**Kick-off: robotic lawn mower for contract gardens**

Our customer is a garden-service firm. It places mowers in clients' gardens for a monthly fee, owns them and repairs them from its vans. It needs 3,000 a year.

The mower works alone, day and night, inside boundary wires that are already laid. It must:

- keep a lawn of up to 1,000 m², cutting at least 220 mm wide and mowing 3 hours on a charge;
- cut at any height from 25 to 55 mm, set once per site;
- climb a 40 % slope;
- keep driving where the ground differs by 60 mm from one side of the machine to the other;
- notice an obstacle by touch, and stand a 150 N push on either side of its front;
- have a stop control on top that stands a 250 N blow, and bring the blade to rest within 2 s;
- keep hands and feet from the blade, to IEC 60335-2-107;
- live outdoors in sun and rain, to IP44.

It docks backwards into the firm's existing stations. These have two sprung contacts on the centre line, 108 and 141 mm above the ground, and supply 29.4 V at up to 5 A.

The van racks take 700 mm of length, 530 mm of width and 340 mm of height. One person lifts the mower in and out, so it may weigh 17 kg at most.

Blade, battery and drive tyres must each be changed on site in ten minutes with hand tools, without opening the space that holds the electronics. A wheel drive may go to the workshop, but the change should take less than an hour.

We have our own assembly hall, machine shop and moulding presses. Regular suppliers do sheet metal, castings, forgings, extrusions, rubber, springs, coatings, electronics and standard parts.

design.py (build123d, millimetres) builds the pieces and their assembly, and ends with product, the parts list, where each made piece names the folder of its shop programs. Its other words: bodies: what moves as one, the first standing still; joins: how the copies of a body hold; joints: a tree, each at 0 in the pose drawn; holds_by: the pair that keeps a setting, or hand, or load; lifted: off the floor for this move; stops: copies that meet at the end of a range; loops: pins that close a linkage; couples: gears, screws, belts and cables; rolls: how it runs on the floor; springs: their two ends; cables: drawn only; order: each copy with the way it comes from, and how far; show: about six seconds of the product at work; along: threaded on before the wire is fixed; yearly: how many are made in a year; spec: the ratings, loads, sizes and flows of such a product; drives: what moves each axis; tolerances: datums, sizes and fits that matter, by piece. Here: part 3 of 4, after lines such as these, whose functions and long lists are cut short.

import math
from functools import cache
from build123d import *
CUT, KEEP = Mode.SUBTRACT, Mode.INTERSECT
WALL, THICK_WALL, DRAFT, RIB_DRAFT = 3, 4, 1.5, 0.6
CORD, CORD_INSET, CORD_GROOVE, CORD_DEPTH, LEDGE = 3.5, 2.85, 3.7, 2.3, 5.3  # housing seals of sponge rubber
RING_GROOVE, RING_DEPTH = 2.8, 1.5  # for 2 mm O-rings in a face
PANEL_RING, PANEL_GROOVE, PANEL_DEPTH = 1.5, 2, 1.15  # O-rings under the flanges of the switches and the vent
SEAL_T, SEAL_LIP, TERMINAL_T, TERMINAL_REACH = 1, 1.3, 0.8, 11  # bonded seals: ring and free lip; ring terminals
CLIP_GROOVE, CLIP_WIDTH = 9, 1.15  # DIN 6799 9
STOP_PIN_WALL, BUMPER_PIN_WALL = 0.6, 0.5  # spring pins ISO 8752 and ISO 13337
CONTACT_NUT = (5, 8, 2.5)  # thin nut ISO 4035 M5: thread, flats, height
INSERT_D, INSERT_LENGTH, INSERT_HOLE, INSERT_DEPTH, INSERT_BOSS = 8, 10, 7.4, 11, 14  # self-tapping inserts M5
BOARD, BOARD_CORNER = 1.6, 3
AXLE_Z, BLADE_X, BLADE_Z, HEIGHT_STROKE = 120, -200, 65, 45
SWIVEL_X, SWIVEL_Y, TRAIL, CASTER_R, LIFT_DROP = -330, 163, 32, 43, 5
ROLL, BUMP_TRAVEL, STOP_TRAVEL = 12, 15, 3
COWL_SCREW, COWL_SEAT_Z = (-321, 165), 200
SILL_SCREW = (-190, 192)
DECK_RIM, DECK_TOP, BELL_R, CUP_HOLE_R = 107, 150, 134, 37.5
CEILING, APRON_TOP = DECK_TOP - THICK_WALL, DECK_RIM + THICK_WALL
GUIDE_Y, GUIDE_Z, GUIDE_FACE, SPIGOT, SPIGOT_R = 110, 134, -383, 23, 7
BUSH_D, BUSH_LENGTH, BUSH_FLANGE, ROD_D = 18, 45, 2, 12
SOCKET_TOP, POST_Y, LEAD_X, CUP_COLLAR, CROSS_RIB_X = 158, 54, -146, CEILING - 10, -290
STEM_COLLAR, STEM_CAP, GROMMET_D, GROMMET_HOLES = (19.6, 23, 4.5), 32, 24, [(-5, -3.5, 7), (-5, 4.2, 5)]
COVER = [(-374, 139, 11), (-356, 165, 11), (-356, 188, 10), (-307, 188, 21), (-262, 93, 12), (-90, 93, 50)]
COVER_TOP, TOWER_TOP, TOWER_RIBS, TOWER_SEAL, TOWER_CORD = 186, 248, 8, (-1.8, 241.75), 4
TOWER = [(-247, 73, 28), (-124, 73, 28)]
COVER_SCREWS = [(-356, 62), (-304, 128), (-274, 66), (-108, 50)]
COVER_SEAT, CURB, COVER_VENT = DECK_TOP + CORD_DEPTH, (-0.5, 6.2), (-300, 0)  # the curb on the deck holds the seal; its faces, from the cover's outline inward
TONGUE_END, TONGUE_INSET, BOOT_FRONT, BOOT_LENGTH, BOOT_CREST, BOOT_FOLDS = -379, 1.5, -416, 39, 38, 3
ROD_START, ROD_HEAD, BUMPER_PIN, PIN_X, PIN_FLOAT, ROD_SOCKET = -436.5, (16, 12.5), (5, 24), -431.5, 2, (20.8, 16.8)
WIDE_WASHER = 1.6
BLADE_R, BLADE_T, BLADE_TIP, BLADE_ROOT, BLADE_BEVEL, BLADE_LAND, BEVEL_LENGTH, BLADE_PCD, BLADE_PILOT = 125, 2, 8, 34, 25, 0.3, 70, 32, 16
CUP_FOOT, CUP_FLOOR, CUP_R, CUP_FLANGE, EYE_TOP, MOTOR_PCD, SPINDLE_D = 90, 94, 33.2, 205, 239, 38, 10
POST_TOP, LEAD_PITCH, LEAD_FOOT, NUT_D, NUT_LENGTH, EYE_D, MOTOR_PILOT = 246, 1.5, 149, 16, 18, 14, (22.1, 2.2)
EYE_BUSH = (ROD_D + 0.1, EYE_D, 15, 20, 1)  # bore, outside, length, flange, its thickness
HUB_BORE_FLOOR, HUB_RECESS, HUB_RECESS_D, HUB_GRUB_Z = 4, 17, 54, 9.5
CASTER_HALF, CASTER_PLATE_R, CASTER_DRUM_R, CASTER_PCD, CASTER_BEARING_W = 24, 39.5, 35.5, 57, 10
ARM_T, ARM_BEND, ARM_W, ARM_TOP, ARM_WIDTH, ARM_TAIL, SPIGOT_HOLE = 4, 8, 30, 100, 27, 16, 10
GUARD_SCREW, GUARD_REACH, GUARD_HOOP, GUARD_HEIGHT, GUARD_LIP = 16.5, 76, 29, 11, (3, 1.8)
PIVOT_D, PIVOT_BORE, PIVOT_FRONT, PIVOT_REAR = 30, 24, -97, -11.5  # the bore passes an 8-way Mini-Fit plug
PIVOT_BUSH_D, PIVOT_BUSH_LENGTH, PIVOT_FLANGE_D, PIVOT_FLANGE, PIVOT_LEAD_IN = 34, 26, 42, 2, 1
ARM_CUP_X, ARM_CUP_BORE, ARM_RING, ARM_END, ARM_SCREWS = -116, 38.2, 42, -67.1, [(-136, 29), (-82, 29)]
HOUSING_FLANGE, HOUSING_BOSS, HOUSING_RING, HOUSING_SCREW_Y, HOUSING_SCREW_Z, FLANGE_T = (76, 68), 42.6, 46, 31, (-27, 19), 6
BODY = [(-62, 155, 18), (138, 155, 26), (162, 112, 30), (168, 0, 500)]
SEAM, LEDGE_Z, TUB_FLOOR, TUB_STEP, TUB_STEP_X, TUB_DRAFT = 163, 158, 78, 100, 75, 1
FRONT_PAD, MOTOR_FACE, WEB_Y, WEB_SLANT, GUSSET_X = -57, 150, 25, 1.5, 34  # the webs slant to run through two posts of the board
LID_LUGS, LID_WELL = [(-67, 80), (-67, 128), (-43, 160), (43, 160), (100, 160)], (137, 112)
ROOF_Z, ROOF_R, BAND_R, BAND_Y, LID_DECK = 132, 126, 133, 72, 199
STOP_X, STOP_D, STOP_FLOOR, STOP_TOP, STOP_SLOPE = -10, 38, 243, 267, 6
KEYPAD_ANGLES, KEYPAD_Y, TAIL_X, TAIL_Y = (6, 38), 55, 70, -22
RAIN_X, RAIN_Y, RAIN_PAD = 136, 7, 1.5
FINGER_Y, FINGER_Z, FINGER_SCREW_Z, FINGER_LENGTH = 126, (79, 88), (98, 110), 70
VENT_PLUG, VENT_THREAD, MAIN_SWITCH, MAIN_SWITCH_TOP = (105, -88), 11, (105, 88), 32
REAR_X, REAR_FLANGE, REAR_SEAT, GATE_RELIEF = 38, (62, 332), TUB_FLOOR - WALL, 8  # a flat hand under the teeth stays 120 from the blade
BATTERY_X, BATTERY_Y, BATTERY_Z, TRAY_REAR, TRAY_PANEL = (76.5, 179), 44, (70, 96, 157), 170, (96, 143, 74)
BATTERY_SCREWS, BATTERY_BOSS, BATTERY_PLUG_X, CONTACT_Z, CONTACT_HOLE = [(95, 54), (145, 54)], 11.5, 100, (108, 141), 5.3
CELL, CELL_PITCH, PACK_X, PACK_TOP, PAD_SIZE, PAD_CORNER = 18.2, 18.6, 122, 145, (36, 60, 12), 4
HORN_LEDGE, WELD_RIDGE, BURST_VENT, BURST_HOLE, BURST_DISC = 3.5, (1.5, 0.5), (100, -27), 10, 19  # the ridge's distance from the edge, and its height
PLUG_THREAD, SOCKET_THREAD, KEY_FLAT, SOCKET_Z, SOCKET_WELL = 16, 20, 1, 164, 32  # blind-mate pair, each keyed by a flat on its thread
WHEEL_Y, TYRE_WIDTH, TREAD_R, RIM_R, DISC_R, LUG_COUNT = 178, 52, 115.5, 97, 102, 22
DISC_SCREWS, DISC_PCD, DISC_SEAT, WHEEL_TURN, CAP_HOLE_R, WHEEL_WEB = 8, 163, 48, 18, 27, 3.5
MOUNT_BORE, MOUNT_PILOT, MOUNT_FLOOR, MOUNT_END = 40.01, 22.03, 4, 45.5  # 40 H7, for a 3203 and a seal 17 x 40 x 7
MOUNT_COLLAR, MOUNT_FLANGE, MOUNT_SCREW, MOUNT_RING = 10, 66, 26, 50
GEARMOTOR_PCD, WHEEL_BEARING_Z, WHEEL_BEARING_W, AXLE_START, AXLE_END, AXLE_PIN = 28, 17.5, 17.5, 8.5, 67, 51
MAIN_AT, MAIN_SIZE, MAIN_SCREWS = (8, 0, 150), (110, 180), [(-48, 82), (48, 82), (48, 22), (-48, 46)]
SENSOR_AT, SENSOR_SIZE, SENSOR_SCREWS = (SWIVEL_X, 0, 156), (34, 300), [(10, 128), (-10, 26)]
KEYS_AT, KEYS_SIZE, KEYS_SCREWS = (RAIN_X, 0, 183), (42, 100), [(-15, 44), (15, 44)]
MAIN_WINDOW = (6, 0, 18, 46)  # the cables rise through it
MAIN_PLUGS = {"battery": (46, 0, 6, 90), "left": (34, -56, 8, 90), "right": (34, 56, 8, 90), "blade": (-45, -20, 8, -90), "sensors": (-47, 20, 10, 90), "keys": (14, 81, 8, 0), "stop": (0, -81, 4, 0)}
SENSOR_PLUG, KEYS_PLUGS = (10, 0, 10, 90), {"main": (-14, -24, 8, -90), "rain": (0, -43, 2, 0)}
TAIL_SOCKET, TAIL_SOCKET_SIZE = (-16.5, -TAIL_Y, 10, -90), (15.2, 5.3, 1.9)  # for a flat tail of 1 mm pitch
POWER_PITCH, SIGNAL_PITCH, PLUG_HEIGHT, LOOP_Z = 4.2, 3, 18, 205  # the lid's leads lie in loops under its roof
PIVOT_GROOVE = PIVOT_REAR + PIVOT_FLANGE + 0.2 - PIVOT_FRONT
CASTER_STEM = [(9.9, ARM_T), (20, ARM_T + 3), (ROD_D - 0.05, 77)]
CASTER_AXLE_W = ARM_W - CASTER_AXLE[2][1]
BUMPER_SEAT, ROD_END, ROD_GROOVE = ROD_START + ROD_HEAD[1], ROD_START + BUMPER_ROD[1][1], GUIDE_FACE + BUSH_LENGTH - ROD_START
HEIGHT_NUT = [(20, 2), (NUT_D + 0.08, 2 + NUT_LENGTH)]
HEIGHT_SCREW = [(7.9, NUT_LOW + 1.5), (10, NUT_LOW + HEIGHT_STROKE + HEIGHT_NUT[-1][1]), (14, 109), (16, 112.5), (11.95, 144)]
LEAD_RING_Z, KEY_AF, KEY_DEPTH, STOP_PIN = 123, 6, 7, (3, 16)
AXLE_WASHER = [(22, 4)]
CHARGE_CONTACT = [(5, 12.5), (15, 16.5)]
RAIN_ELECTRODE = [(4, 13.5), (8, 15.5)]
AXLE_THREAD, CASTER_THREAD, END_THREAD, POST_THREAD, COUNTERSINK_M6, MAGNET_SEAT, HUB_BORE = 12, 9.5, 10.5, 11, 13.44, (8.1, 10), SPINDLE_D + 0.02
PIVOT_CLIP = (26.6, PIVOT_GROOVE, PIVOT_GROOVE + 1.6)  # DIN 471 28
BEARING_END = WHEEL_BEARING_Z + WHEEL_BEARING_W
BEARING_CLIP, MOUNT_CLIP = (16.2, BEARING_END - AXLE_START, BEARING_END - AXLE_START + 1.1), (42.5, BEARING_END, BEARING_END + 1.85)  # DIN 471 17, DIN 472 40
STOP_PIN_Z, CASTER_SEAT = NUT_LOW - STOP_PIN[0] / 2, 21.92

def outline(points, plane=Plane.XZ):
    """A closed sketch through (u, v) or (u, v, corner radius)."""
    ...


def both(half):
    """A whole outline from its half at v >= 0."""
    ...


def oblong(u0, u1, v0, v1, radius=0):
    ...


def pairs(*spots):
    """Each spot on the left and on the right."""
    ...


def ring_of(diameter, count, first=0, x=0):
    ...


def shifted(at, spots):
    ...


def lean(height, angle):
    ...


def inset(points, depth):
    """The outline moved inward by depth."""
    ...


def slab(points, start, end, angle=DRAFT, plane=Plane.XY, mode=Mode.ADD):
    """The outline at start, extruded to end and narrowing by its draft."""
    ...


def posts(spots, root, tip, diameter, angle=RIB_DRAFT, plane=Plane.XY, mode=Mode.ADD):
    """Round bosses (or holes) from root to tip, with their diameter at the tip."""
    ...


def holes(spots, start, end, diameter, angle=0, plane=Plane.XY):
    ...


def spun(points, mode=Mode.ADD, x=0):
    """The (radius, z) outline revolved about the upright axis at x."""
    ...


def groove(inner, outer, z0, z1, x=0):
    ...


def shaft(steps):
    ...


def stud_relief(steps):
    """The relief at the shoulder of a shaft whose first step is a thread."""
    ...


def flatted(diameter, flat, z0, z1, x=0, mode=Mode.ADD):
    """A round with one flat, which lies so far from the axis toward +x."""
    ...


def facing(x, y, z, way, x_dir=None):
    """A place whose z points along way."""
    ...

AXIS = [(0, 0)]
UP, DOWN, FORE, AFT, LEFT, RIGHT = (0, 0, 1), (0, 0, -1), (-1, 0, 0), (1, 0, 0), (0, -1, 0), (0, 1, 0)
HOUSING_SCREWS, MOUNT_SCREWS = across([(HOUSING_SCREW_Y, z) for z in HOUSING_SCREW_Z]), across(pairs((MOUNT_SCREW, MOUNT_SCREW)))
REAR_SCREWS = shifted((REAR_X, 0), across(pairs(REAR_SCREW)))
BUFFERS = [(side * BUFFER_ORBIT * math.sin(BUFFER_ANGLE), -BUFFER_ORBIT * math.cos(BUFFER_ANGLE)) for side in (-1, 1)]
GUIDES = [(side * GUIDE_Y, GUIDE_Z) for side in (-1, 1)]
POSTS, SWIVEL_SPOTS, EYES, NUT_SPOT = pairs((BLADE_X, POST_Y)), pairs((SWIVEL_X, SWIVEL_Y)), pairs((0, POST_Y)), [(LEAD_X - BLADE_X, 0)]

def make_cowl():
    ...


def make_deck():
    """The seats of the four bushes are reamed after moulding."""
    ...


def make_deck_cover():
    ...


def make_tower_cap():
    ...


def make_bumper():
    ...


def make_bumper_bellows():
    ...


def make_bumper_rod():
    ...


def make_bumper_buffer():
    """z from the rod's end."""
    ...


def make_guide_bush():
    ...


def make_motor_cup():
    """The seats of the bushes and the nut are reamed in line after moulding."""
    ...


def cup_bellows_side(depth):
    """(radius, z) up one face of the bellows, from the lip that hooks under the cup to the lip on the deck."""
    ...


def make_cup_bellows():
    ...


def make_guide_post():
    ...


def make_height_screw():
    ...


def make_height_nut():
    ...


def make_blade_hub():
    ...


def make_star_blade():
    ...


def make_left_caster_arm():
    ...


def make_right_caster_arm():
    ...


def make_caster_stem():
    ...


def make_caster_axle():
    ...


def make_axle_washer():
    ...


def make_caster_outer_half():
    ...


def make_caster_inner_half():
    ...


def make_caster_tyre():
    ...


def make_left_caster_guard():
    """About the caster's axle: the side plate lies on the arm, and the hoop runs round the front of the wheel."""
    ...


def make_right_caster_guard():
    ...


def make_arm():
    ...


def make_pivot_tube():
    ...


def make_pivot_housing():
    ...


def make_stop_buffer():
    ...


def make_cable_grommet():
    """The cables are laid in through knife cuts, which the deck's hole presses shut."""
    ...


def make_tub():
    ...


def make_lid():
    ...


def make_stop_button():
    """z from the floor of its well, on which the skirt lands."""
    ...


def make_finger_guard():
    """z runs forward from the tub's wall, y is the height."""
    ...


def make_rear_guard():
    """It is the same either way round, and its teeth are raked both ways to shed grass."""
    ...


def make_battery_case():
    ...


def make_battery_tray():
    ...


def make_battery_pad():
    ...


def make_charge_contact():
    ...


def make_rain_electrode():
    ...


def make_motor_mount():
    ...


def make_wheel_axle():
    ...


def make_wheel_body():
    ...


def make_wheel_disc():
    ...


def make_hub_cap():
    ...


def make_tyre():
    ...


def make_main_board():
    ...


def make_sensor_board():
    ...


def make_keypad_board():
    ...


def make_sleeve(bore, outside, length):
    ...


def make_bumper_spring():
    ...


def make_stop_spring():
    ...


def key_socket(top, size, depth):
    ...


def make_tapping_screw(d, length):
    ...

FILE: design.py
def make_button_screw(d, length):
    head, height, key = {3: (5.7, 1.65, 2), 4: (7.6, 2.2, 2.5), 5: (9.5, 2.75, 3), 6: (10.5, 3.3, 4)}[d]
    with BuildPart() as screw:
        spun([(0, -length), (0.38 * d, -length), (d / 2, 0.12 * d - length), (d / 2, 0), (head / 2, 0), (head / 2, 0.15 * height), (0.38 * head, 0.7 * height, d / 2), (0.4 * d, height), (0, height)])
        key_socket(height, key, 0.6 * height)
    return screw.part


def make_cap_screw(d, length, head, key):
    with BuildPart() as screw:
        spun([(0, -length), (0.38 * d, -length), (d / 2, 0.12 * d - length), (d / 2, 0), (head / 2, 0), (head / 2, d, 0.3), (0, d)])
        key_socket(d, key, 0.55 * d)
    return screw.part


def make_countersunk_screw(d, length, head, key):
    with BuildPart() as screw:
        spun([(0, -length), (0.4 * d, -length), (d / 2, 0.1 * d - length), (d / 2, (d - head) / 2), (head / 2, 0), (0, 0)])
        key_socket(0, key, 2.6)
    return screw.part

def make_set_screw(d, length):
    with BuildPart() as screw:
        spun([(0, -length), (0.38 * d, -length), (d / 2, 0.12 * d - length), (d / 2, 0), (0, 0)])
        key_socket(0, d / 2, 2.3)
    return screw.part


def make_nut(d, flats, height):
    with BuildPart() as nut:
        slab(ring_of(flats / math.cos(math.pi / 6), 6), 0, height, 0)
        holes(AXIS, 0, height, d)
    return nut.part


def make_lock_nut(d, flats, height, overall):
    with BuildPart() as nut:
        add(make_nut(d, flats, height))
        spun([(d / 2, height), (flats / 2 - 0.2, height), (0.4 * flats, overall), (d / 2, overall)])
    return nut.part


def make_insert(d, outside, length):
    with BuildPart() as insert:
        spun([(d / 2, 0), (d / 2, -length), (outside / 2 - 0.6, -length), (outside / 2, 1.5 - length), (outside / 2, 0)])
    return insert.part


def make_ring_terminal(d):
    with BuildPart() as terminal:
        posts(AXIS, 0, TERMINAL_T, 2 * d, 0)
        slab(oblong(0, TERMINAL_REACH, -1.7, 1.7), 0, TERMINAL_T, 0)
        slab(oblong(d + 1, TERMINAL_REACH, -1.7, 1.7), 0, 3, 0)
        holes(AXIS, 0, TERMINAL_T, d + 0.3)
    return terminal.part


def make_cable_tie(r):
    with BuildPart() as tie:
        spun(oblong(r, r + 1.3, 0, 4.8))
        slab(oblong(-3, 3, r + 0.5, r + 5.5), -1, 5.8, 0)
    return tie.part


def make_stem_cap():
    r = STEM_COLLAR[1] / 2 - 0.2
    with BuildPart() as cap:
        spun([(r, 0), (r + 1.2, 0), (r + 1.2, STEM_CAP, 3), (0, STEM_CAP), (0, STEM_CAP - 1.5), (r, STEM_CAP - 1.5, 2)])
    return cap.part


def make_clip(seat, outside, thickness, mouth):
    with BuildPart() as clip:
        spun(oblong(seat / 2, outside / 2, 0, thickness))
        slab([(0, mouth / 2), (seat / 3, mouth / 2), (outside / 2, 0.7 * mouth), (outside / 2, -0.7 * mouth), (seat / 3, -mouth / 2), (0, -mouth / 2)], 0, thickness, 0, mode=CUT)
    return clip.part


def make_pin(d, length):
    with BuildPart() as pin:
        shaft([(d, length)])
    return pin.part


def make_spring_pin(d, length, wall):
    """Slotted; its hole has closed it to just over its size."""
    with BuildPart() as pin:
        shaft([(d + 0.08, length)])
        holes(AXIS, 0, length, d - 2 * wall)
        slab(oblong(0, d, -0.15, 0.15), 0, length, 0, mode=CUT)
    return pin.part


def make_o_ring(bore, cord):
    with BuildPart() as ring:
        Torus((bore + cord) / 2, cord / 2)
    return ring.part


def make_bonded_seal(bore, outside):
    """z from the seat; the lip stands proud of the ring on both sides until it is tightened."""
    proud = (SEAL_LIP - SEAL_T) / 2
    with BuildPart() as seal:
        spun(oblong(bore / 2, outside / 2, 0, SEAL_T))
        spun(oblong(bore / 2, bore / 2 + 1, -proud, SEAL_T + proud))
    return seal.part


def panel_groove(size, way=-1):
    groove(size, size + 2 * PANEL_GROOVE, way * PANEL_DEPTH, 0)


def make_lip_seal(bore, outside, width):
    r, rim = bore / 2, outside / 2
    with BuildPart() as seal:
        spun([(r, 1), (r + 1.5, 0.5), (r + 1.8, width - 1.5), (rim - 1.5, width - 1.5), (rim - 1.5, 0), (rim, 0), (rim, width), (r + 0.8, width)])
    return seal.part


def make_flanged_bush(bore, outside, length, flange, thickness):
    """z from under the flange; the length includes it."""
    with BuildPart() as bush:
        spun([(bore / 2, -thickness), (flange / 2, -thickness), (flange / 2, 0), (outside / 2, 0), (outside / 2, length - thickness), (bore / 2, length - thickness)])
    return bush.part


def make_cord_seal(plan, depth=CORD_INSET, cord=CORD):
    with BuildPart() as seal:
        path = outline(inset(both(plan), depth), Plane.XY).wire()
        with BuildSketch(Plane(path @ 0, z_dir=path % 0)):
            Circle(cord / 2)
        sweep(path=path)
    return seal.part


def make_gearmotor():
    with BuildPart() as case:
        spun([(0, -115.5), (20, -115.5), (21, -114.5), (21, -108), (20.6, -108), (20.6, -52), (21, -52), (21, -46), (20.4, -45.5), (21, -45), (21, -1), (20, 0), (11, 0), (11, 2), (4.1, 2), (4.1, -20), (0, -20)])
        holes(ring_of(GEARMOTOR_PCD, 4, 45), 0, -6, 3)
    return case.part


def make_gearmotor_shaft():
    with BuildPart() as output:
        posts(AXIS, -19.5, 20, 7.98, 0)
        slab(oblong(3, 5, -5, 5), 5, 20, 0, mode=CUT)
    return output.part


def make_blade_motor():
    with BuildPart() as stator:
        spun([(5.1, -2), (11, -2), (11, 0), (27.5, 0), (28.5, 1), (28.5, 12), (28, 12), (28, 58), (28.5, 58), (28.5, 70), (26.5, 72), (0, 72), (0, 66), (5.1, 66)])
        holes(ring_of(MOTOR_PCD, 4, 45), 0, 8, 4)
        slab(oblong(-17, -7, -5.4, 13.4), 72, 72 + PLUG_HEIGHT, 0)  # its header, with the lead's plug
    return stator.part


def make_blade_motor_shaft():
    end = BLADE_Z + HUB_BORE_FLOOR - CUP_FLOOR
    with BuildPart() as rotor:
        posts(AXIS, end, 65.5, SPINDLE_D, 0)
        slab(oblong(4, 6, -5, 5), end, end + 12, 0, mode=CUT)
        holes(AXIS, end, end + 10, 5)
    return rotor.part


def make_cell_pack():
    """Fourteen 18650 cells in two holders, with the protection board on the rear side."""
    rise, height = CELL_PITCH * math.sqrt(3) / 2, PACK_TOP - BATTERY_Z[0] - WALL
    cells = [((k - (3 - row % 2) / 2) * CELL_PITCH, height / 2 + (row - 1.5) * rise) for row in range(4) for k in range(4 - row % 2)]
    with BuildPart() as pack:
        posts(cells, -32.5, 32.5, CELL, 0, Plane.XZ)
        for side in (-1, 1):
            slab(oblong(-38, 39, 0, height, 4), side * 29, side * 35, 0, Plane.XZ)
        slab(oblong(38.5, 42, -33, 33), 14, height - 2, 0)
        slab(oblong(-32, 38.8, -30, 30), height - 1.5, height, 0)
    return pack.part


def make_battery_plug():
    """z from the case's top; a flat keys its thread to the case, and another its nose to the socket."""
    with BuildPart() as plug:
        posts(AXIS, 0, 2, PLUG_THREAD + 6, 0)
        flatted(PLUG_THREAD, PLUG_THREAD / 2 - KEY_FLAT, -8, 0)
        posts(AXIS, -8, -10.5, 12, 0)
        flatted(12, 5, 2, 15)
        panel_groove(PLUG_THREAD, 1)
    return plug.part


def make_battery_socket():
    """z from the panel's outer face; its contacts float, and its mouth leads the plug in."""
    with BuildPart() as socket:
        posts(AXIS, 0, -2.5, SOCKET_THREAD + 6, 0)
        flatted(SOCKET_THREAD, SOCKET_THREAD / 2 - KEY_FLAT, 0, 11)
        posts(AXIS, 11, 16, 17, 0)
        flatted(13.6, 5.8, -2.5, 10, mode=CUT)
        holes(AXIS, -2.5, -1.5, 13.6, 45)
        panel_groove(SOCKET_THREAD)
    return socket.part


def make_burst_disc():
    with BuildPart() as disc:
        posts(AXIS, 0, 0.3, BURST_DISC, 0)
    return disc.part


def make_tail_socket():
    """It opens toward -y."""
    length, width, height = TAIL_SOCKET_SIZE
    with BuildPart() as socket:
        slab(oblong(-length / 2, length / 2, -width / 2, width / 2), 0, height, 0)
    return socket.part


def make_vent_plug():
    with BuildPart() as vent:
        spun([(0, -3.5), (9, -3.5, 1.5), (9, 0), (6, 0), (6, VENT_THREAD), (4, VENT_THREAD), (4, -1), (0, -1)])
        panel_groove(12)
    return vent.part


def make_plug(ways, pitch, upright):
    """A keyed two-row header with its plug latched in; a lying one opens toward -y."""
    half, deep = ways * pitch / 4 + 1, pitch + 0.8
    with BuildPart() as plug:
        if upright:
            slab(oblong(-half, half, -deep, deep), 0, 11, 0)
            slab(oblong(0.8 - half, half - 0.8, 0.6 - deep, deep - 0.6), 11, PLUG_HEIGHT, 0)
            slab(oblong(-1.7, 1.7, -deep - 1.5, 1 - deep), 6, PLUG_HEIGHT - 2, 0)
        else:
            slab(oblong(-half, half, -5, 5), 0, 2 * deep, 0)
            slab(oblong(0.8 - half, half - 0.8, -12, -5), 0.6, 2 * deep - 0.6, 0)
            slab(oblong(-1.4, 1.4, -10, -1), 2 * deep - 1, 2 * deep + 1.5, 0)
    return plug.part


def make_stop_switch():
    """z from the panel's underside; the plunger has 0.6 of overtravel."""
    with BuildPart() as switch:
        spun([(0, -24), (9, -24), (9, 0), (6, 0), (6, 11), (3.1, 11), (3.1, -3), (4.6, -3), (4.6, -5.6 - STOP_TRAVEL), (0, -5.6 - STOP_TRAVEL)])
        panel_groove(12)
    return switch.part


def make_main_switch():
    """z from the panel's outer face."""
    with BuildPart() as switch:
        spun([(0, -3.5), (6, -3.5, 1), (6, -2), (11, -2, 1), (11, 0), (8, 0), (8, 14), (7.2, 14), (7.2, MAIN_SWITCH_TOP), (0, MAIN_SWITCH_TOP)])
        panel_groove(16)
    return switch.part


def make_stop_plunger():
    with BuildPart() as plunger:
        spun([(0, -5), (4.5, -5), (4.5, -3), (3, -3), (3, STOP_TOP - STOP_FLOOR), (0, STOP_TOP - STOP_FLOOR)])
    return plunger.part


def make_keypad():
    """A membrane with five domed keys and three lamps, as it lies on the lid's band."""
    first, last = KEYPAD_ANGLES
    half = KEYPAD_Y
    with BuildPart() as membrane:
        section = outline(oblong(-half, half, BAND_R, BAND_R + 0.7), Plane.YZ.rotated((0, first, 0)))
        revolve(section, Axis.Y, last - first)
        for angle, y in ((first + 8, -32), (first + 8, 0), (first + 8, 32), (last - 10, -18), (last - 10, 18)):
            posts([(0, y)], BAND_R + 0.2, BAND_R + 1.4, 13, 45, Plane.XY.rotated((0, angle, 0)))
        for y in (-12, 0, 12):  # on, charge, fault
            posts([(0, y)], BAND_R + 0.2, BAND_R + 1.1, 3, 45, Plane.XY.rotated((0, last - 3, 0)))
    return membrane.part


# Places


def at(spots, z, way=UP):
    return [facing(x, y, z, way) for x, y in spots]


def on_board(frame, plug):
    x, y, _, turn = plug
    return frame * Location((x, y, BOARD), (0, 0, turn))


def tub_wall(z, depth):
    """How far inside the body's outline the tub's wall lies at z."""
    return LEDGE + depth + lean(LEDGE_Z - z, TUB_DRAFT)


SIDES = (LEFT, RIGHT)
FLIP = Rot(180, 0, 0)
DRIVES = [facing(0, way[1] * MOTOR_FACE, AXLE_Z, way, (-way[1], 0, 0)) for way in SIDES]
AXLES = [drive * Rot(0, 0, WHEEL_TURN) for drive in DRIVES]
WHEELS = [axle * Pos(0, 0, WHEEL_Y - MOTOR_FACE) for axle in AXLES]
SWIVELS = [Pos(x, y, 0) for x, y in SWIVEL_SPOTS]
CASTERS = [facing(SWIVEL_X + TRAIL, way[1] * SWIVEL_Y, CASTER_R, way) for way in SIDES]
RODS = [facing(0, y, z, AFT) for y, z in GUIDES]
PIVOT, SPINDLE, LEAD = facing(0, 0, AXLE_Z, AFT), Pos(BLADE_X, 0, 0), Pos(LEAD_X, 0, 0)
FINGERS = [facing(BODY[0][0] + tub_wall(0, 0), way[1] * FINGER_Y, 0, (-1, 0, -lean(1, TUB_DRAFT)), LEFT) for way in SIDES]
CONTACTS = [facing(BATTERY_X[1] - lean(z - BATTERY_Z[1], TUB_DRAFT), 0, z, (1, 0, lean(1, TUB_DRAFT))) for z in CONTACT_Z]
MAIN, SENSOR, KEYS = Pos(MAIN_AT), Pos(SENSOR_AT), Pos(KEYS_AT) * FLIP
STOP, SWITCH, VENT, IN_FLANGE = Pos(STOP_X, 0, STOP_FLOOR), Pos(*MAIN_SWITCH, TUB_STEP), Pos(*VENT_PLUG, TUB_STEP), Pos(0, 0, -PANEL_DEPTH / 2)
BREATHER, PLUG_SEAT, SOCKET_SEAT = Pos(*COVER_VENT, COVER_TOP) * FLIP, Pos(BATTERY_PLUG_X, 0, BATTERY_Z[2]), Pos(BATTERY_PLUG_X, 0, SOCKET_Z)
ELECTRODES = at(pairs((RAIN_X, RAIN_Y)), LID_DECK + RAIN_PAD - 0.5)
UNDER_ELECTRODES = [facing(RAIN_X, side * RAIN_Y, LID_DECK - THICK_WALL, DOWN, (side, 0, 0)) for side in (-1, 1)]
UNDER_CONTACTS = [place * Pos(0, 0, -WALL) * FLIP for place in CONTACTS]
# One nut holds a charge contact in the wall; its terminal is clamped on that nut by a second one, metal on metal
CONTACT_TERMINALS, CONTACT_LEAD_X = [place * Pos(0, 0, CONTACT_NUT[2]) for place in UNDER_CONTACTS], BATTERY_X[1] - 5 - CONTACT_NUT[2]

# Seats of the screws that pass a sealed wall: each head bears on a bonded seal.
SEALED = Pos(0, 0, SEAL_T)
LID_SEATS, COVER_SEATS = at(pairs(LID_WELL), SEAM - WALL, DOWN), at(pairs(*COVER_SCREWS), COVER_SEAT + WALL)
POST_SEATS = at(POSTS, CEILING, DOWN) + at(POSTS, POST_TOP + THICK_WALL)
MOTOR_SEATS = at(ring_of(MOTOR_PCD, 4, 45, BLADE_X), CUP_FOOT, DOWN)

# The flanges of the pivot's housing and of the arm are drawn onto the faces of inserts, metal on metal, in blind holes.
HOUSING_SEATS, ARM_SEATS = [PIVOT * Pos(u, v, FRONT_PAD) * FLIP for u, v in HOUSING_SCREWS], at(pairs(*ARM_SCREWS), CEILING, DOWN)

if __name__ == "__main__":
    mount_screw, screw_16, screw_13, board_screw, caster_screw = (make_tapping_screw(*size) for size in ((4.8, 16), (3.9, 16), (3.9, 13), (2.9, 9.5), (2.9, 32)))
    m3_6, m4_10, m5_12, m6_12 = (make_button_screw(*size) for size in ((3, 6), (4, 10), (5, 12), (6, 12)))
    motor_screw, axle_screw, end_washer = make_cap_screw(3, 8, 5.5, 2.5), make_countersunk_screw(6, 12, COUNTERSINK_M6, 4), make_sleeve(4.3, 12, 1)
    clip, magnet, wide_washer = make_clip(CLIP_GROOVE, 18.5, 1.1, 7.6), make_pin(8, MAGNET_SEAT[1]), make_sleeve(6.4, 18, WIDE_WASHER)
    mount, gearmotor, output, axle, drive_pin = make_motor_mount(), make_gearmotor(), make_gearmotor_shaft(), make_wheel_axle(), make_pin(5, 36)
    wheel_inner, wheel_outer, axle_seal, mount_ring = make_sleeve(17, 24.4, WHEEL_BEARING_W), make_sleeve(24.9, 40, WHEEL_BEARING_W), make_lip_seal(17, 40, 7), make_o_ring(MOUNT_RING, 2)
    wheel, tyre, disc, hub_cap = make_wheel_body(), make_tyre(), make_wheel_disc(), make_hub_cap()
    stem, caster_axle, axle_washer, caster_tyre = make_caster_stem(), make_caster_axle(), make_axle_washer(), make_caster_tyre()
    outer_half, inner_half, caster_inner, caster_outer = make_caster_outer_half(), make_caster_inner_half(), make_sleeve(8, 12.5, 7), make_sleeve(12.9, 22, 7)
    rod, boot, spring, bush, post = make_bumper_rod(), make_bumper_bellows(), make_bumper_spring(), make_guide_bush(), make_guide_post()
    bumper_pin, bumper_buffer, mount_clip = make_spring_pin(*BUMPER_PIN, BUMPER_PIN_WALL), make_bumper_buffer(), make_clip(34.5, MOUNT_CLIP[0], 1.75, 6)
    finger, buffer, pivot_bush, eye_bush = make_finger_guard(), make_stop_buffer(), make_flanged_bush(PIVOT_D + 0.04, PIVOT_BUSH_D, PIVOT_BUSH_LENGTH, PIVOT_FLANGE_D, PIVOT_FLANGE), make_flanged_bush(*EYE_BUSH)
    contact, electrode, m4_nut, m5_nut, m4_insert, m5_insert = make_charge_contact(), make_rain_electrode(), make_lock_nut(4, 7, 3.2, 5), make_nut(*CONTACT_NUT), make_insert(4, 6.5, 8), make_insert(5, INSERT_D, INSERT_LENGTH)
    motor_plug, m12_nut, vent_plug, m16_ring = make_plug(8, POWER_PITCH, True), make_nut(12, 18, 6), make_vent_plug(), make_o_ring(16, PANEL_RING)
    m4_seal, m5_seal, m4_terminal, m5_terminal = make_bonded_seal(4.9, 8.6), make_bonded_seal(5.7, 10), make_ring_terminal(4), make_ring_terminal(5)
    bearing_clip, stem_cap, m12_ring = make_clip(BEARING_CLIP[0], 21.5, 1, 2.5), make_stem_cap(), make_o_ring(12, PANEL_RING)
    assembly = Compound(children=[
        Location((0, 0, 0)) * make_tub(),  # Tub-1
        Location((0, 0, 0)) * make_lid(),  # Lid-1
        Location((0, 0, SEAM - CORD_DEPTH / 2)) * make_cord_seal(BODY),  # Tub seal-1
        *[place * screw_16 for place in at(pairs(*LID_LUGS), SEAM + 4) + [seat * SEALED for seat in LID_SEATS]],  # Lid screw
        *[place * m4_seal for place in LID_SEATS],  # Lid screw seal
        *[place * vent_plug for place in (VENT, BREATHER)],  # Vent plug
        *[place * IN_FLANGE * m12_ring for place in (VENT, BREATHER)],  # Vent plug O-ring
        *[place * Pos(0, 0, wall) * m12_nut for place, wall in ((VENT, THICK_WALL), (BREATHER, WALL))],  # Vent nut
        SWITCH * make_main_switch(),  # Main switch-1
        SWITCH * IN_FLANGE * m16_ring,  # Main switch O-ring-1
        SWITCH * Pos(0, 0, THICK_WALL) * make_nut(16, 24, 8),  # Main switch nut-1
        *[place * finger for place in FINGERS],  # Finger guard
        *[place * Pos(0, z, WALL) * screw_13 for place in FINGERS for z in FINGER_SCREW_Z],  # Finger guard screw
        Location((0, 0, 0)) * make_rear_guard(),  # Rear guard-1
        *[place * screw_13 for place in at(REAR_SCREWS, REAR_SEAT, DOWN)],  # Rear guard screw
        MAIN * make_main_board(),  # Main board-1
        *[place * board_screw for place in at(shifted(MAIN_AT, pairs(*MAIN_SCREWS)), MAIN_AT[2] + BOARD)],  # Main board screw
        on_board(MAIN, MAIN_PLUGS["battery"]) * make_plug(6, POWER_PITCH, True),  # Supply plug-1
        *[on_board(MAIN, MAIN_PLUGS[name]) * motor_plug for name in ("left", "right", "blade")],  # Motor plug
        on_board(MAIN, MAIN_PLUGS["sensors"]) * make_plug(10, SIGNAL_PITCH, True),  # Sensor plug-1
        on_board(MAIN, MAIN_PLUGS["keys"]) * make_plug(8, SIGNAL_PITCH, True),  # Keypad plug-1
        on_board(MAIN, MAIN_PLUGS["stop"]) * make_plug(4, SIGNAL_PITCH, True),  # Stop plug-1
        KEYS * make_keypad_board(),  # Keypad board-1
        *[KEYS * Pos(x, y, BOARD) * board_screw for x, y in pairs(*KEYS_SCREWS)],  # Keypad board screw
        on_board(KEYS, KEYS_PLUGS["main"]) * make_plug(8, SIGNAL_PITCH, False),  # Keypad board plug-1
        on_board(KEYS, TAIL_SOCKET) * make_tail_socket(),  # Tail socket-1
        on_board(KEYS, KEYS_PLUGS["rain"]) * make_plug(2, SIGNAL_PITCH, False),  # Rain plug-1
        Location((0, 0, ROOF_Z)) * make_keypad(),  # Keypad-1
        *[place * Pos(0, 0, SEAL_T - RAIN_ELECTRODE[0][1]) * electrode for place in ELECTRODES],  # Rain electrode
        *[place * m4_seal for place in ELECTRODES],  # Electrode seal
        *[place * m4_terminal for place in UNDER_ELECTRODES],  # Electrode terminal
        *[place * Pos(0, 0, TERMINAL_T) * m4_nut for place in UNDER_ELECTRODES],  # Electrode nut
        STOP * Pos(0, 0, -WALL) * make_stop_switch(),  # Stop switch-1
        STOP * Pos(0, 0, -WALL) * make_stop_plunger(),  # Stop switch plunger-1
        STOP * Pos(0, 0, -WALL) * IN_FLANGE * m12_ring,  # Stop switch O-ring-1
        STOP * m12_nut,  # Switch nut-1
        STOP * make_stop_spring(),  # Stop spring-1
        STOP * make_stop_button(),  # Stop button-1
        Location((0, 0, 0)) * make_battery_case(),  # Battery case-1
        Location((0, 0, 0)) * make_battery_tray(),  # Battery tray-1
        Location((PACK_X, 0, BATTERY_Z[0] + WALL)) * make_cell_pack(),  # Battery pack-1
        Location((PACK_X + 14, 0, PACK_TOP)) * make_battery_pad(),  # Battery pad-1
        Location((*BURST_VENT, BATTERY_Z[2])) * make_burst_disc(),  # Battery vent-1
        PLUG_SEAT * make_battery_plug(),  # Battery plug-1
        PLUG_SEAT * FLIP * IN_FLANGE * m16_ring,  # Battery plug O-ring-1
        PLUG_SEAT * Pos(0, 0, -WALL) * FLIP * make_nut(PLUG_THREAD, 19, 4),  # Battery plug nut-1
        SOCKET_SEAT * make_battery_socket(),  # Battery socket-1
        SOCKET_SEAT * IN_FLANGE * make_o_ring(SOCKET_THREAD, PANEL_RING),  # Battery socket O-ring-1
        SOCKET_SEAT * Pos(0, 0, THICK_WALL) * make_nut(SOCKET_THREAD, 24, 5),  # Battery socket nut-1
        *[place * Pos(0, 0, SEAL_T - CHARGE_CONTACT[0][1]) * contact for place in CONTACTS],  # Charge contact
        *[place * m5_seal for place in CONTACTS],  # Contact seal
        *[place * m5_terminal for place in CONTACT_TERMINALS],  # Contact terminal
        *[place * m5_nut for place in UNDER_CONTACTS + [seat * Pos(0, 0, TERMINAL_T) for seat in CONTACT_TERMINALS]],  # Contact nut
        *[place * m4_insert for place in at(pairs(*BATTERY_SCREWS), TUB_STEP, DOWN)],  # Battery insert
        *[place * m4_10 for place in at(pairs(*BATTERY_SCREWS), BATTERY_Z[1], DOWN)],  # Battery screw, nylon patch
        *[place * mount for place in DRIVES],  # Motor mount
        *[place * Pos(0, 0, MOUNT_COLLAR + RING_DEPTH - 1) * mount_ring for place in DRIVES],  # Mount O-ring
        *[place * Pos(u, v, MOUNT_COLLAR + FLANGE_T) * mount_screw for place in DRIVES for u, v in MOUNT_SCREWS],  # Mount screw
        *[place * gearmotor for place in DRIVES],  # Gearmotor
        *[place * Pos(u, v, MOUNT_FLOOR) * motor_screw for place in DRIVES for u, v in ring_of(GEARMOTOR_PCD, 4, 45)],  # Gearmotor screw, thread lock
        *[place * Pos(0, 0, WHEEL_BEARING_Z) * wheel_outer for place in DRIVES],  # Wheel bearing outer ring
        *[place * Pos(0, 0, BEARING_END) * mount_clip for place in DRIVES],  # Mount circlip
        *[place * Pos(0, 0, MOUNT_END - 7) * axle_seal for place in DRIVES],  # Axle seal
        *[place * output for place in AXLES],  # Gearmotor shaft
        *[place * Pos(0, 0, AXLE_START) * axle for place in AXLES],  # Wheel axle
        *[place * Pos(0, 0, WHEEL_BEARING_Z) * wheel_inner for place in AXLES],  # Wheel bearing inner ring
        *[place * Pos(0, 0, BEARING_END) * bearing_clip for place in AXLES],  # Bearing circlip
        *[place * facing(-18, 0, AXLE_PIN, AFT) * drive_pin for place in AXLES],  # Drive pin
        *[place * wheel for place in WHEELS],  # Wheel body
        *[place * tyre for place in WHEELS],  # Tyre
        *[place * disc for place in WHEELS],  # Wheel disc
        *[place * Pos(u, v, DISC_SEAT) * screw_16 for place in WHEELS for u, v in ring_of(DISC_PCD, DISC_SCREWS)],  # Disc screw
        *[place * Pos(0, 0, AXLE_END + 4) * wide_washer for place in AXLES],  # Wheel washer
        *[place * Pos(0, 0, AXLE_END + 4 + WIDE_WASHER) * m6_12 for place in AXLES],  # Wheel bolt, thread lock
        *[place * hub_cap for place in WHEELS],  # Hub cap
        PIVOT * Pos(0, 0, FRONT_PAD) * make_pivot_housing(),  # Pivot housing-1
        PIVOT * Pos(0, 0, FRONT_PAD + 1 - RING_DEPTH) * make_o_ring(HOUSING_RING, 2),  # Housing O-ring-1
        *[place * m5_insert for place in HOUSING_SEATS],  # Housing insert
        *[place * Pos(0, 0, FLANGE_T) * m5_12 for place in HOUSING_SEATS],  # Housing screw, nylon patch
        *[PIVOT * place * pivot_bush for place in (Pos(0, 0, FRONT_PAD - FLANGE_T), Pos(0, 0, PIVOT_REAR) * FLIP)],  # Pivot bush
        PIVOT * Pos(0, 0, (FRONT_PAD - FLANGE_T + PIVOT_REAR) / 2) * make_o_ring(29.5, 2.5),  # Pivot O-ring-1
        *[PIVOT * Pos(u, v, FRONT_PAD - FLANGE_T - 15.5) * buffer for u, v in BUFFERS],  # Stop buffer
        PIVOT * Pos(0, 0, PIVOT_FRONT) * make_pivot_tube(),  # Pivot tube-1
        PIVOT * Pos(0, 0, PIVOT_FRONT + PIVOT_GROOVE) * make_clip(PIVOT_CLIP[0], 33, 1.5, 3),  # Pivot circlip-1
        Location((0, 0, 0)) * make_arm(),  # Arm-1
        Location((ARM_CUP_X, 0, CEILING + 1 - RING_DEPTH)) * make_o_ring(ARM_RING, 2),  # Arm O-ring-1
        *[place * m5_insert for place in ARM_SEATS],  # Arm insert
        *[place * Pos(0, 0, FLANGE_T) * m5_12 for place in ARM_SEATS],  # Arm screw, thread lock
        Location((ARM_CUP_X, 0, DECK_TOP)) * make_cable_grommet(),  # Cable grommet-1
        Location((0, 0, 0)) * make_deck(),  # Deck-1
        *[place * bush for place in [swivel * Pos(0, 0, ARM_TOP + 3) for swivel in SWIVELS] + [guide * Pos(0, 0, GUIDE_FACE - BUSH_FLANGE) for guide in RODS]],  # Guide bush
        *[place * post for place in at(POSTS, DECK_TOP)],  # Guide post
        *[place * SEALED * m5_12 for place in POST_SEATS],  # Post screw, nylon patch
        *[place * m5_seal for place in POST_SEATS],  # Post screw seal
        *[place * stem_cap for place in at(SWIVEL_SPOTS, DECK_TOP)],  # Stem cap
        SENSOR * make_sensor_board(),  # Sensor board-1
        *[SENSOR * Pos(x, y, BOARD) * board_screw for x, y in pairs(*SENSOR_SCREWS)],  # Sensor board screw
        on_board(SENSOR, SENSOR_PLUG) * make_plug(10, SIGNAL_PITCH, False),  # Sensor board plug-1
        Location((0, 0, 0)) * make_deck_cover(),  # Deck cover-1
        Location((0, 0, DECK_TOP + CORD_DEPTH / 2)) * make_cord_seal(COVER),  # Cover seal-1
        *[place * SEALED * screw_16 for place in COVER_SEATS],  # Cover screw
        *[place * m4_seal for place in COVER_SEATS],  # Cover screw seal
        Location((0, 0, TOWER_SEAL[1])) * make_cord_seal(TOWER, TOWER_SEAL[0], TOWER_CORD),  # Tower seal-1
        Location((0, 0, 0)) * make_tower_cap(),  # Tower cap-1
        Location((0, 0, 0)) * make_cowl(),  # Cowl-1
        *[place * screw_13 for place in at(pairs(COWL_SCREW), COWL_SEAT_Z) + at(pairs(SILL_SCREW), DECK_RIM, DOWN)],  # Cowl screw
        LEAD * Pos(0, 0, LEAD_FOOT) * make_height_screw(),  # Height screw-1
        LEAD * Pos(0, 0, LEAD_FOOT + LEAD_RING_Z) * make_o_ring(9.5, 1.5),  # Friction O-ring-1
        facing(LEAD_X, -STOP_PIN[1] / 2, LEAD_FOOT + STOP_PIN_Z, RIGHT) * make_spring_pin(*STOP_PIN, STOP_PIN_WALL),  # Stop pin-1
        LEAD * Pos(0, 0, CUP_FLANGE - HEIGHT_NUT[0][1]) * make_height_nut(),  # Height nut-1
        SPINDLE * make_motor_cup(),  # Motor cup-1
        *[place * eye_bush for place in at(POSTS, CUP_FLANGE) + at(POSTS, EYE_TOP, DOWN)],  # Eye bush
        SPINDLE * make_cup_bellows(),  # Cup bellows-1

        SPINDLE * Pos(0, 0, CUP_COLLAR + 2) * Rot(0, 0, 90) * make_cable_tie(cup_bellows_side(0)[-1][0] - 0.2),  # Bellows tie-1
        SPINDLE * Pos(0, 0, CUP_FOOT + 2) * Rot(0, 0, 90) * make_cable_tie(cup_bellows_side(0)[1][0] - 0.2),  # Cup tie-1
        SPINDLE * Pos(0, 0, CUP_FLOOR) * make_blade_motor(),  # Blade motor-1
        *[place * SEALED * m4_10 for place in MOTOR_SEATS],  # Blade motor screw, thread lock
        *[place * m4_seal for place in MOTOR_SEATS],  # Blade motor screw seal
        SPINDLE * Pos(0, 0, CUP_FOOT - 1) * FLIP * make_lip_seal(SPINDLE_D, 19, 5),  # Spindle seal-1
        SPINDLE * Pos(0, 0, CUP_FLOOR) * make_blade_motor_shaft(),  # Blade motor shaft-1
        SPINDLE * Pos(0, 0, BLADE_Z) * make_blade_hub(),  # Blade hub-1
        facing(BLADE_X + 20, 0, BLADE_Z + HUB_GRUB_Z, AFT) * make_set_screw(5, 16),  # Hub set screw, thread lock-1
        SPINDLE * Pos(0, 0, BLADE_Z) * make_star_blade(),  # Star blade-1
        *[place * m5_12 for place in at([*ring_of(BLADE_PCD, 4, 45, BLADE_X), (BLADE_X, 0)], BLADE_Z, DOWN)],  # Blade screw, thread lock
        Location((0, 0, 0)) * make_bumper(),  # Bumper-1
        *[place * Pos(0, 0, ROD_START) * rod for place in RODS],  # Bumper rod
        *[Pos(PIN_X, y, z - BUMPER_PIN[1] / 2) * bumper_pin for y, z in GUIDES],  # Bumper pin
        *[place * Pos(0, 0, BUMPER_SEAT) * spring for place in RODS],  # Bumper spring
        *[place * Pos(0, 0, BOOT_FRONT) * boot for place in RODS],  # Bumper bellows
        *[place * Pos(0, 0, ROD_START + ROD_GROOVE) * Rot(0, 0, 90) * clip for place in RODS],  # Rod clip
        *[place * Pos(0, 0, ROD_END - MAGNET_SEAT[1]) * magnet for place in RODS],  # Bump magnet
        *[place * Pos(0, 0, ROD_END) * bumper_buffer for place in RODS],  # Bumper buffer
        SWIVELS[0] * make_left_caster_arm(),  # Left caster arm-1
        SWIVELS[1] * make_right_caster_arm(),  # Right caster arm-1
        *[place * Pos(0, 0, ARM_TOP - ARM_T) * stem for place in SWIVELS],  # Caster stem
        *[place * Pos(0, 0, DECK_TOP + LIFT_DROP) * clip for place in SWIVELS],  # Stem clip
        *[place * Pos(0, 0, ARM_TOP - ARM_T + CASTER_STEM[-1][1] - MAGNET_SEAT[1]) * magnet for place in SWIVELS],  # Lift magnet
        SWIVELS[0] * Pos(TRAIL, 0, CASTER_R) * make_left_caster_guard(),  # Left caster guard-1
        SWIVELS[1] * Pos(TRAIL, 0, CASTER_R) * make_right_caster_guard(),  # Right caster guard-1
        *[place * Pos(side * GUARD_SCREW, 0, ARM_W + ARM_T + 2) * m3_6 for place in CASTERS for side in (-1, 1)],  # Guard screw, thread lock
        *[place * Pos(0, 0, CASTER_AXLE_W) * caster_axle for place in CASTERS],  # Caster axle
        *[place * Pos(0, 0, ARM_W + ARM_T) * axle_washer for place in CASTERS],  # Axle washer
        *[place * Pos(0, 0, ARM_W + ARM_T + AXLE_WASHER[0][1]) * axle_screw for place in CASTERS],  # Axle screw, thread lock
        *[place * Pos(0, 0, CASTER_AXLE_W) * FLIP * end_washer for place in CASTERS],  # Axle end washer
        *[place * Pos(0, 0, CASTER_AXLE_W - 1) * FLIP * m4_10 for place in CASTERS],  # Axle end screw, thread lock
        *[place * Pos(0, 0, w) * caster_inner for place in CASTERS for w in (CASTER_BEARING_W, -CASTER_BEARING_W - 7)],  # Caster bearing inner ring
        *[place * Pos(0, 0, w) * caster_outer for place in CASTERS for w in (CASTER_BEARING_W, -CASTER_BEARING_W - 7)],  # Caster bearing outer ring
        *[place * outer_half for place in CASTERS],  # Caster outer half
        *[place * FLIP * inner_half for place in CASTERS],  # Caster inner half
        *[place * caster_tyre for place in CASTERS],  # Caster tyre
        *[place * Pos(u, v, CASTER_HALF - WALL) * caster_screw for place in CASTERS for u, v in ring_of(CASTER_PCD, 4)],  # Caster screw
    ])


LOCKS = {**dict.fromkeys(("Gearmotor screw", "Axle end screw", "Wheel bolt", "Arm screw", "Blade motor screw", "Hub set screw", "Blade screw", "Guard screw", "Axle screw"), ", thread lock"),
         **dict.fromkeys(("Housing screw", "Post screw", "Battery screw"), ", nylon patch")}  # thread lock would crack the ASA and PC-ABS round these


def copies(name, first, last=None):
    return [f"{name}{LOCKS.get(name, '')}-{k}" for k in range(first, (last or first) + 1)]


def share(k, *names):
    """The copies of side k (1 left, 2 right); (name, n) for a piece that each side has n times."""
    return [c for name, n in (entry if isinstance(entry, tuple) else (entry, 1) for entry in names) for c in copies(name, (k - 1) * n + 1, k * n)]


def put(names, way=None, travel=30, **more):
    return {"put": [names] if isinstance(names, str) else names, **({"from": list(way), "travel": travel} if way else {}), **more}


def sealed(name, first, last, way, travel):
    """The bonded seals, then their screws."""
    return [put(copies(f"{name} seal", first, last), way, travel), put(copies(name, first, last), way, travel)]


def made(name, material, finish, **more):
    return {name: {"folder": name.lower().replace(" ", "_"), "material": material, "finish": finish, **more}}


def bought(title, *names, **more):
    return {name + LOCKS.get(name, ""): {"bought": title, **more} for name in names}


def thread(male, d, pitch, start, end):
    return {"male": male, "d": d, "pitch": pitch, "from": list(start), "to": list(end)}


def way_of(place, local):
    return tuple(round(v, 4) for v in (place * Pos(local)).position - place.position)


def ringed(name, k, travel, *inside, way=DOWN):
    """A panel part gets its O-ring, and goes in from below, or from above."""
    group = f"{name.lower()} {k}"
    return [{"group": group, "steps": [put([f"{name}-{k}", *inside]), put(f"{name} O-ring-{k}", UP if way == DOWN else DOWN, 35)]}, put(f"@{group}", way, travel)]


def drive_steps(k):
    """The bearing is pressed onto the axle on the bench. The two then slide into the mount and onto the motor's shaft, and come out the same way."""
    out, inward, flat = SIDES[k - 1], SIDES[2 - k], way_of(AXLES[k - 1], AFT)
    return [{"group": f"axle {k}", "steps": [put(share(k, "Wheel axle")), put(share(k, "Wheel bearing inner ring", "Wheel bearing outer ring"), out, 55), put(share(k, "Bearing circlip"), out, 38)]},
            {"group": f"drive {k}", "steps": [
                put(share(k, "Gearmotor", "Gearmotor shaft")), put(share(k, "Motor mount"), out), put(share(k, ("Gearmotor screw", 4)), out, 55), put(f"@axle {k}", out, 45),
                put(share(k, "Mount circlip"), out, 38), put(share(k, "Axle seal"), out, 36), put(share(k, "Drive pin"), flat, 40), put(share(k, "Mount O-ring"), inward, 135)]},
            put(f"@drive {k}", out, 135), put(share(k, ("Mount screw", 4)), out, 20)]


def wheel_steps(k):
    out = SIDES[k - 1]
    return [{"group": f"wheel {k}", "steps": [put(share(k, "Wheel body")), put(share(k, "Tyre"), out, 55), put(share(k, "Wheel disc"), out), put(share(k, ("Disc screw", DISC_SCREWS)), out)]},
            put(f"@wheel {k}", out, 45), put(share(k, "Wheel washer"), out), put(share(k, "Wheel bolt"), out), put(share(k, "Hub cap"), out)]


def caster_steps(k):
    out, inward, hand = SIDES[k - 1], SIDES[2 - k], ("Left", "Right")[k - 1]
    bearing = lambda n: [f"Caster bearing inner ring-{n}", f"Caster bearing outer ring-{n}"]
    return [{"group": f"caster wheel {k}", "steps": [put(share(k, "Caster inner half")), put(share(k, "Caster tyre"), out, 50), put(share(k, "Caster outer half"), out), put(share(k, ("Caster screw", 4)), out, 40),
                                                     put(bearing(2 * k - 1), out, 20), put(bearing(2 * k), inward, 20)]},
            {"group": f"caster {k}", "steps": [put(f"{hand} caster arm-1"), put(share(k, "Caster stem"), UP, 10), put(share(k, "Lift magnet"), UP, 15), put(share(k, "Caster axle"), inward, 10),
                                               put(f"@caster wheel {k}", inward, 55), put(share(k, "Axle end washer"), inward, 15), put(share(k, "Axle end screw"), inward, 20),
                                               put(f"{hand} caster guard-1", FORE, 80),
                                               put(share(k, ("Guard screw", 2)), out, 12), put(share(k, "Axle washer"), out), put(share(k, "Axle screw"), out)]},
            put(f"@caster {k}", DOWN, 80), put(share(k, "Stem clip"), FORE, 25), put(share(k, "Stem cap"), UP)]


def caster_joints(k):
    hand, y = ("left", "right")[k - 1], SIDES[k - 1][1] * SWIVEL_Y
    return [{"name": f"{hand} swivel", "type": "turn-slide", "on": "cutting unit", "moves": f"{hand} caster", "at": [SWIVEL_X, y, DECK_RIM], "axis": UP, "range": {"slide": [-LIFT_DROP, 0]}, "lifted": True},
            {"name": f"{hand} caster wheel", "type": "hinge", "on": f"{hand} caster", "moves": f"{hand} caster wheel", "at": [SWIVEL_X + TRAIL, y, CASTER_R], "axis": LEFT}]


def cable(d, *points, finish="black rubber"):
    return {"d": d, "finish": finish, "through": [[body, list(point), list(way)] for body, point, way in points]}


def plug_end(frame, plug, upright=True):
    """Where a lead enters its plug."""
    return tuple((on_board(frame, plug) * (Pos(0, 0, PLUG_HEIGHT) if upright else Pos(0, -12, 3.8))).position)


def through_pivot(hole, plug):
    """From the grommet through the arm and the pivot, and up through the main board into a plug."""
    x, y, _ = hole
    end, rise = plug_end(MAIN, MAIN_PLUGS[plug]), (MAIN_AT[0] + MAIN_WINDOW[0] + 3, y)
    over = (end[0] - rise[0], end[1] - rise[1], 0)
    return [(FRONT, (ARM_CUP_X + x, y, DECK_TOP + 2), DOWN), (FRONT, (ARM_CUP_X + x, y, CEILING - 2), DOWN), (FRONT, (PIVOT_FRONT, y * 0.85, AXLE_Z), AFT), (FRONT, (PIVOT_REAR + 7, y * 0.85, AXLE_Z), AFT),
            (REAR, (*rise, CEILING), UP), (REAR, (*rise, end[2]), UP),
            (REAR, ((end[0] + rise[0]) / 2, (end[1] + rise[1]) / 2, end[2] + 28), over), (REAR, end, DOWN)]


def motor_lead(way, plug):
    end, rise = plug_end(MAIN, MAIN_PLUGS[plug]), (MAIN_AT[0] + MAIN_WINDOW[0] - 3, way[1] * 14)
    return cable(6, (REAR, (rise[0], way[1] * (MOTOR_FACE - 115.5), AXLE_Z + 6), (0, -way[1], 0)), (REAR, (*rise, CEILING), UP), (REAR, (*rise, end[2]), UP),
                 (REAR, ((end[0] + rise[0]) / 2, (end[1] + rise[1]) / 2, end[2] + 26), (end[0] - rise[0], end[1] - rise[1], 0)), (REAR, end, DOWN))


REAR, FRONT = "drive unit", "cutting unit"
BLACK, STAINLESS, RUBBER = "#1d1d1f plastic", "stainless steel", "black rubber"
SCREW = {"finish": STAINLESS, "material": "stainless steel 304"}
SEAL = {"finish": RUBBER, "material": "rubber NBR"}
SPONGE = {"finish": RUBBER, "material": "foam"}
PLUG = {"finish": "#e8e4d8 plastic", "material": "PA6 V0"}

product = {
    "name": "Articulated robotic lawn mower",
    "yearly": 3000,
    "pieces": {
        **made("Cowl", "ASA", "#35688a paint"), **made("Deck", "PP-GF30", "#262628 plastic"), **made("Deck cover", "ASA", "#0a0a0b plastic"), **made("Tower cap", "ASA", BLACK),
        **made("Bumper", "PP", "#2b2b2d plastic"), **made("Bumper bellows", "rubber EPDM", RUBBER), **made("Guide bush", "acetal (POM)", BLACK),
        **made("Bumper rod", "stainless steel 303", STAINLESS), **made("Bumper spring", "stainless steel 304", STAINLESS), **made("Bumper buffer", "rubber EPDM", RUBBER),
        **made("Motor cup", "PA6-GF30", BLACK), **made("Cup bellows", "rubber EPDM", RUBBER), **made("Guide post", "stainless steel 303", STAINLESS),
        **made("Height screw", "stainless steel 303", STAINLESS, threads=[thread(True, 10, LEAD_PITCH, (0, 0, HEIGHT_SCREW[0][1]), (0, 0, HEIGHT_SCREW[1][1] - 3))]),
        **made("Height nut", "brass C360", "brass", threads=[thread(False, 10, LEAD_PITCH, (0, 0, 0), (0, 0, HEIGHT_NUT[-1][1]))]),
        **made("Blade hub", "aluminium 6061-T6", "aluminium"), **made("Star blade", "stainless steel 420", STAINLESS),
        **made("Left caster arm", "stainless steel 304", STAINLESS), **made("Right caster arm", "stainless steel 304", STAINLESS), **made("Caster stem", "stainless steel 304", STAINLESS),
        **made("Caster axle", "stainless steel 303", STAINLESS), **made("Axle washer", "stainless steel 303", STAINLESS), **made("Caster tyre", "rubber EPDM", RUBBER),
        **made("Caster outer half", "PP-GF30", "#101011 plastic"), **made("Caster inner half", "PP-GF30", "#101011 plastic"),
        **made("Left caster guard", "PA6-GF30", "#101011 plastic"), **made("Right caster guard", "PA6-GF30", "#101011 plastic"),
        **made("Arm", "aluminium A380", "aluminium"), **made("Pivot tube", "stainless steel 304", STAINLESS), **made("Pivot housing", "aluminium A380", "aluminium"), **made("Stop buffer", "rubber EPDM", RUBBER),
        **made("Cable grommet", "rubber EPDM", RUBBER),
        **made("Tub", "ASA", BLACK), **made("Lid", "ASA", "#0a0a0b plastic"), **made("Stop button", "ASA", "#c81e1e plastic"), **made("Stop spring", "stainless steel 304", STAINLESS),
        **made("Rear guard", "PP-GF30", BLACK),
        **made("Finger guard", "PA6-GF30", BLACK), **made("Battery case", "PC-ABS V0", BLACK), **made("Battery tray", "PC-ABS V0", BLACK), **made("Battery pad", "foam", "dark grey foam"),
        **made("Charge contact", "stainless steel 303", STAINLESS, threads=[thread(True, 5, 0.8, (0, 0, 0), (0, 0, stud_relief(CHARGE_CONTACT)[1]))]),
        **made("Rain electrode", "stainless steel 303", STAINLESS, threads=[thread(True, 4, 0.7, (0, 0, 0), (0, 0, stud_relief(RAIN_ELECTRODE)[1]))]),
        **made("Motor mount", "aluminium A380", "aluminium"), **made("Wheel axle", "stainless steel 303", STAINLESS),
        **made("Wheel body", "PP-GF30", BLACK), **made("Wheel disc", "PP", "#202022 plastic"), **made("Hub cap", "PP", "#131314 plastic"), **made("Tyre", "rubber EPDM", RUBBER),
        **made("Main board", "FR4", "green"), **made("Sensor board", "FR4", "green"), **made("Keypad board", "FR4", "green"),
        **bought("brushless gear motor 42 mm 24 V 24 W, planetary 116:1, with Hall encoder", "Gearmotor", finish="aluminium", grams=930,
                 threads=[thread(False, 3, 0.5, (u, v, 0), (u, v, -6)) for u, v in ring_of(GEARMOTOR_PCD, 4, 45)]),
        **bought("brushless gear motor 42 mm 24 V 24 W, planetary 116:1, with Hall encoder", "Gearmotor shaft", finish="steel", grams=16),
        **bought("brushless motor 57 mm 24 V 100 W 3000 rpm with Hall encoder", "Blade motor", finish="blackened steel", grams=940,
                 threads=[thread(False, 4, 0.7, (u, v, 0), (u, v, 8)) for u, v in ring_of(MOTOR_PCD, 4, 45)]),
        **bought("brushless motor 57 mm 24 V 100 W 3000 rpm with Hall encoder", "Blade motor shaft", finish="steel", grams=55,
                 threads=[thread(False, 5, 0.8, (0, 0, BLADE_Z + HUB_BORE_FLOOR - CUP_FLOOR), (0, 0, BLADE_Z + HUB_BORE_FLOOR - CUP_FLOOR + 10))]),
        **bought("lithium-ion battery 25.9 V 6.9 Ah, 7S2P 18650, with protection board, fuse, balancer and thermistor", "Battery pack", finish="#2a6fd0 plastic", grams=790),
        **bought("sealed keyed blind-mate panel plug M16, 6 ways 10 A", "Battery plug", finish=BLACK, material="PBT-GF30 V0", grams=7, threads=[thread(True, PLUG_THREAD, 1, (0, 0, -8), (0, 0, 0))]),
        **bought("sealed keyed blind-mate panel socket M20, 6 ways 10 A, floating 0.8 mm", "Battery socket", finish=BLACK, material="PBT-GF30 V0", grams=9,
                 threads=[thread(True, SOCKET_THREAD, 1, (0, 0, 11), (0, 0, 0))]),
        **bought("panel nut M16 x 1", "Battery plug nut", finish=BLACK, material="PA6-GF30", threads=[thread(False, PLUG_THREAD, 1, (0, 0, 0), (0, 0, 4))]),
        **bought("panel nut M20 x 1", "Battery socket nut", finish=BLACK, material="PA6-GF30", threads=[thread(False, SOCKET_THREAD, 1, (0, 0, 0), (0, 0, 5))]),
        **bought("self-adhesive battery vent membrane 19 mm IP67, bursts at 0.3 bar", "Battery vent", finish="white plastic", material="PET"),
        **bought("stop push switch M12 IP67, two NC contacts 30 V 1 A", "Stop switch", finish=BLACK, grams=14, threads=[thread(True, 12, 1, (0, 0, 11), (0, 0, 0))]),
        **bought("stop push switch M12 IP67, two NC contacts 30 V 1 A", "Stop switch plunger", finish="grey plastic", grams=2),
        **bought("latching push switch M16 IP67, 30 V 15 A", "Main switch", finish=BLACK, grams=16, threads=[thread(True, 16, 1, (0, 0, 14), (0, 0, 0))]),
        **bought("membrane keypad, 5 keys and 3 lamps, flat tail of 10 ways, self-adhesive", "Keypad", finish="#19191b plastic", material="PET", grams=9),
        **bought("membrane vent plug M12 IP67", "Vent plug", finish=BLACK, material="PA6", grams=2, threads=[thread(True, 12, 1, (0, 0, VENT_THREAD), (0, 0, 0))]),
        **bought("Mini-Fit Jr header and plug, 6 ways 9 A", "Supply plug", grams=6, **PLUG), **bought("Mini-Fit Jr header and plug, 8 ways 9 A", "Motor plug", grams=8, **PLUG),
        **bought("Micro-Fit header and plug, 10 ways", "Sensor plug", grams=4, **PLUG), **bought("Micro-Fit header and plug, 8 ways", "Keypad plug", grams=3, **PLUG),
        **bought("Micro-Fit header and plug, 4 ways", "Stop plug", grams=2, **PLUG), **bought("Micro-Fit angled header and plug, 10 ways", "Sensor board plug", grams=4, **PLUG),
        **bought("Micro-Fit angled header and plug, 8 ways", "Keypad board plug", grams=3, **PLUG), **bought("FFC socket, 10 ways 1 mm, zero insertion force", "Tail socket", grams=0.4, **PLUG),
        **bought("Micro-Fit angled header and plug, 2 ways", "Rain plug", grams=1, **PLUG),
        **bought("double-row angular contact ball bearing 3203-2RS C3", "Wheel bearing inner ring", finish="steel", grams=26),
        **bought("double-row angular contact ball bearing 3203-2RS C3", "Wheel bearing outer ring", finish="steel", grams=70),
        **bought("sealed ball bearing 608-2RS", "Caster bearing inner ring", finish="steel", grams=3.5), **bought("sealed ball bearing 608-2RS", "Caster bearing outer ring", finish="steel", grams=8.5),
        **bought("flanged polymer plain bush 30 x 34 x 26", "Pivot bush", finish="grey plastic", material="acetal (POM)"),
        **bought("flanged polymer plain bush 12 x 14 x 15", "Eye bush", finish="grey plastic", material="acetal (POM)"),
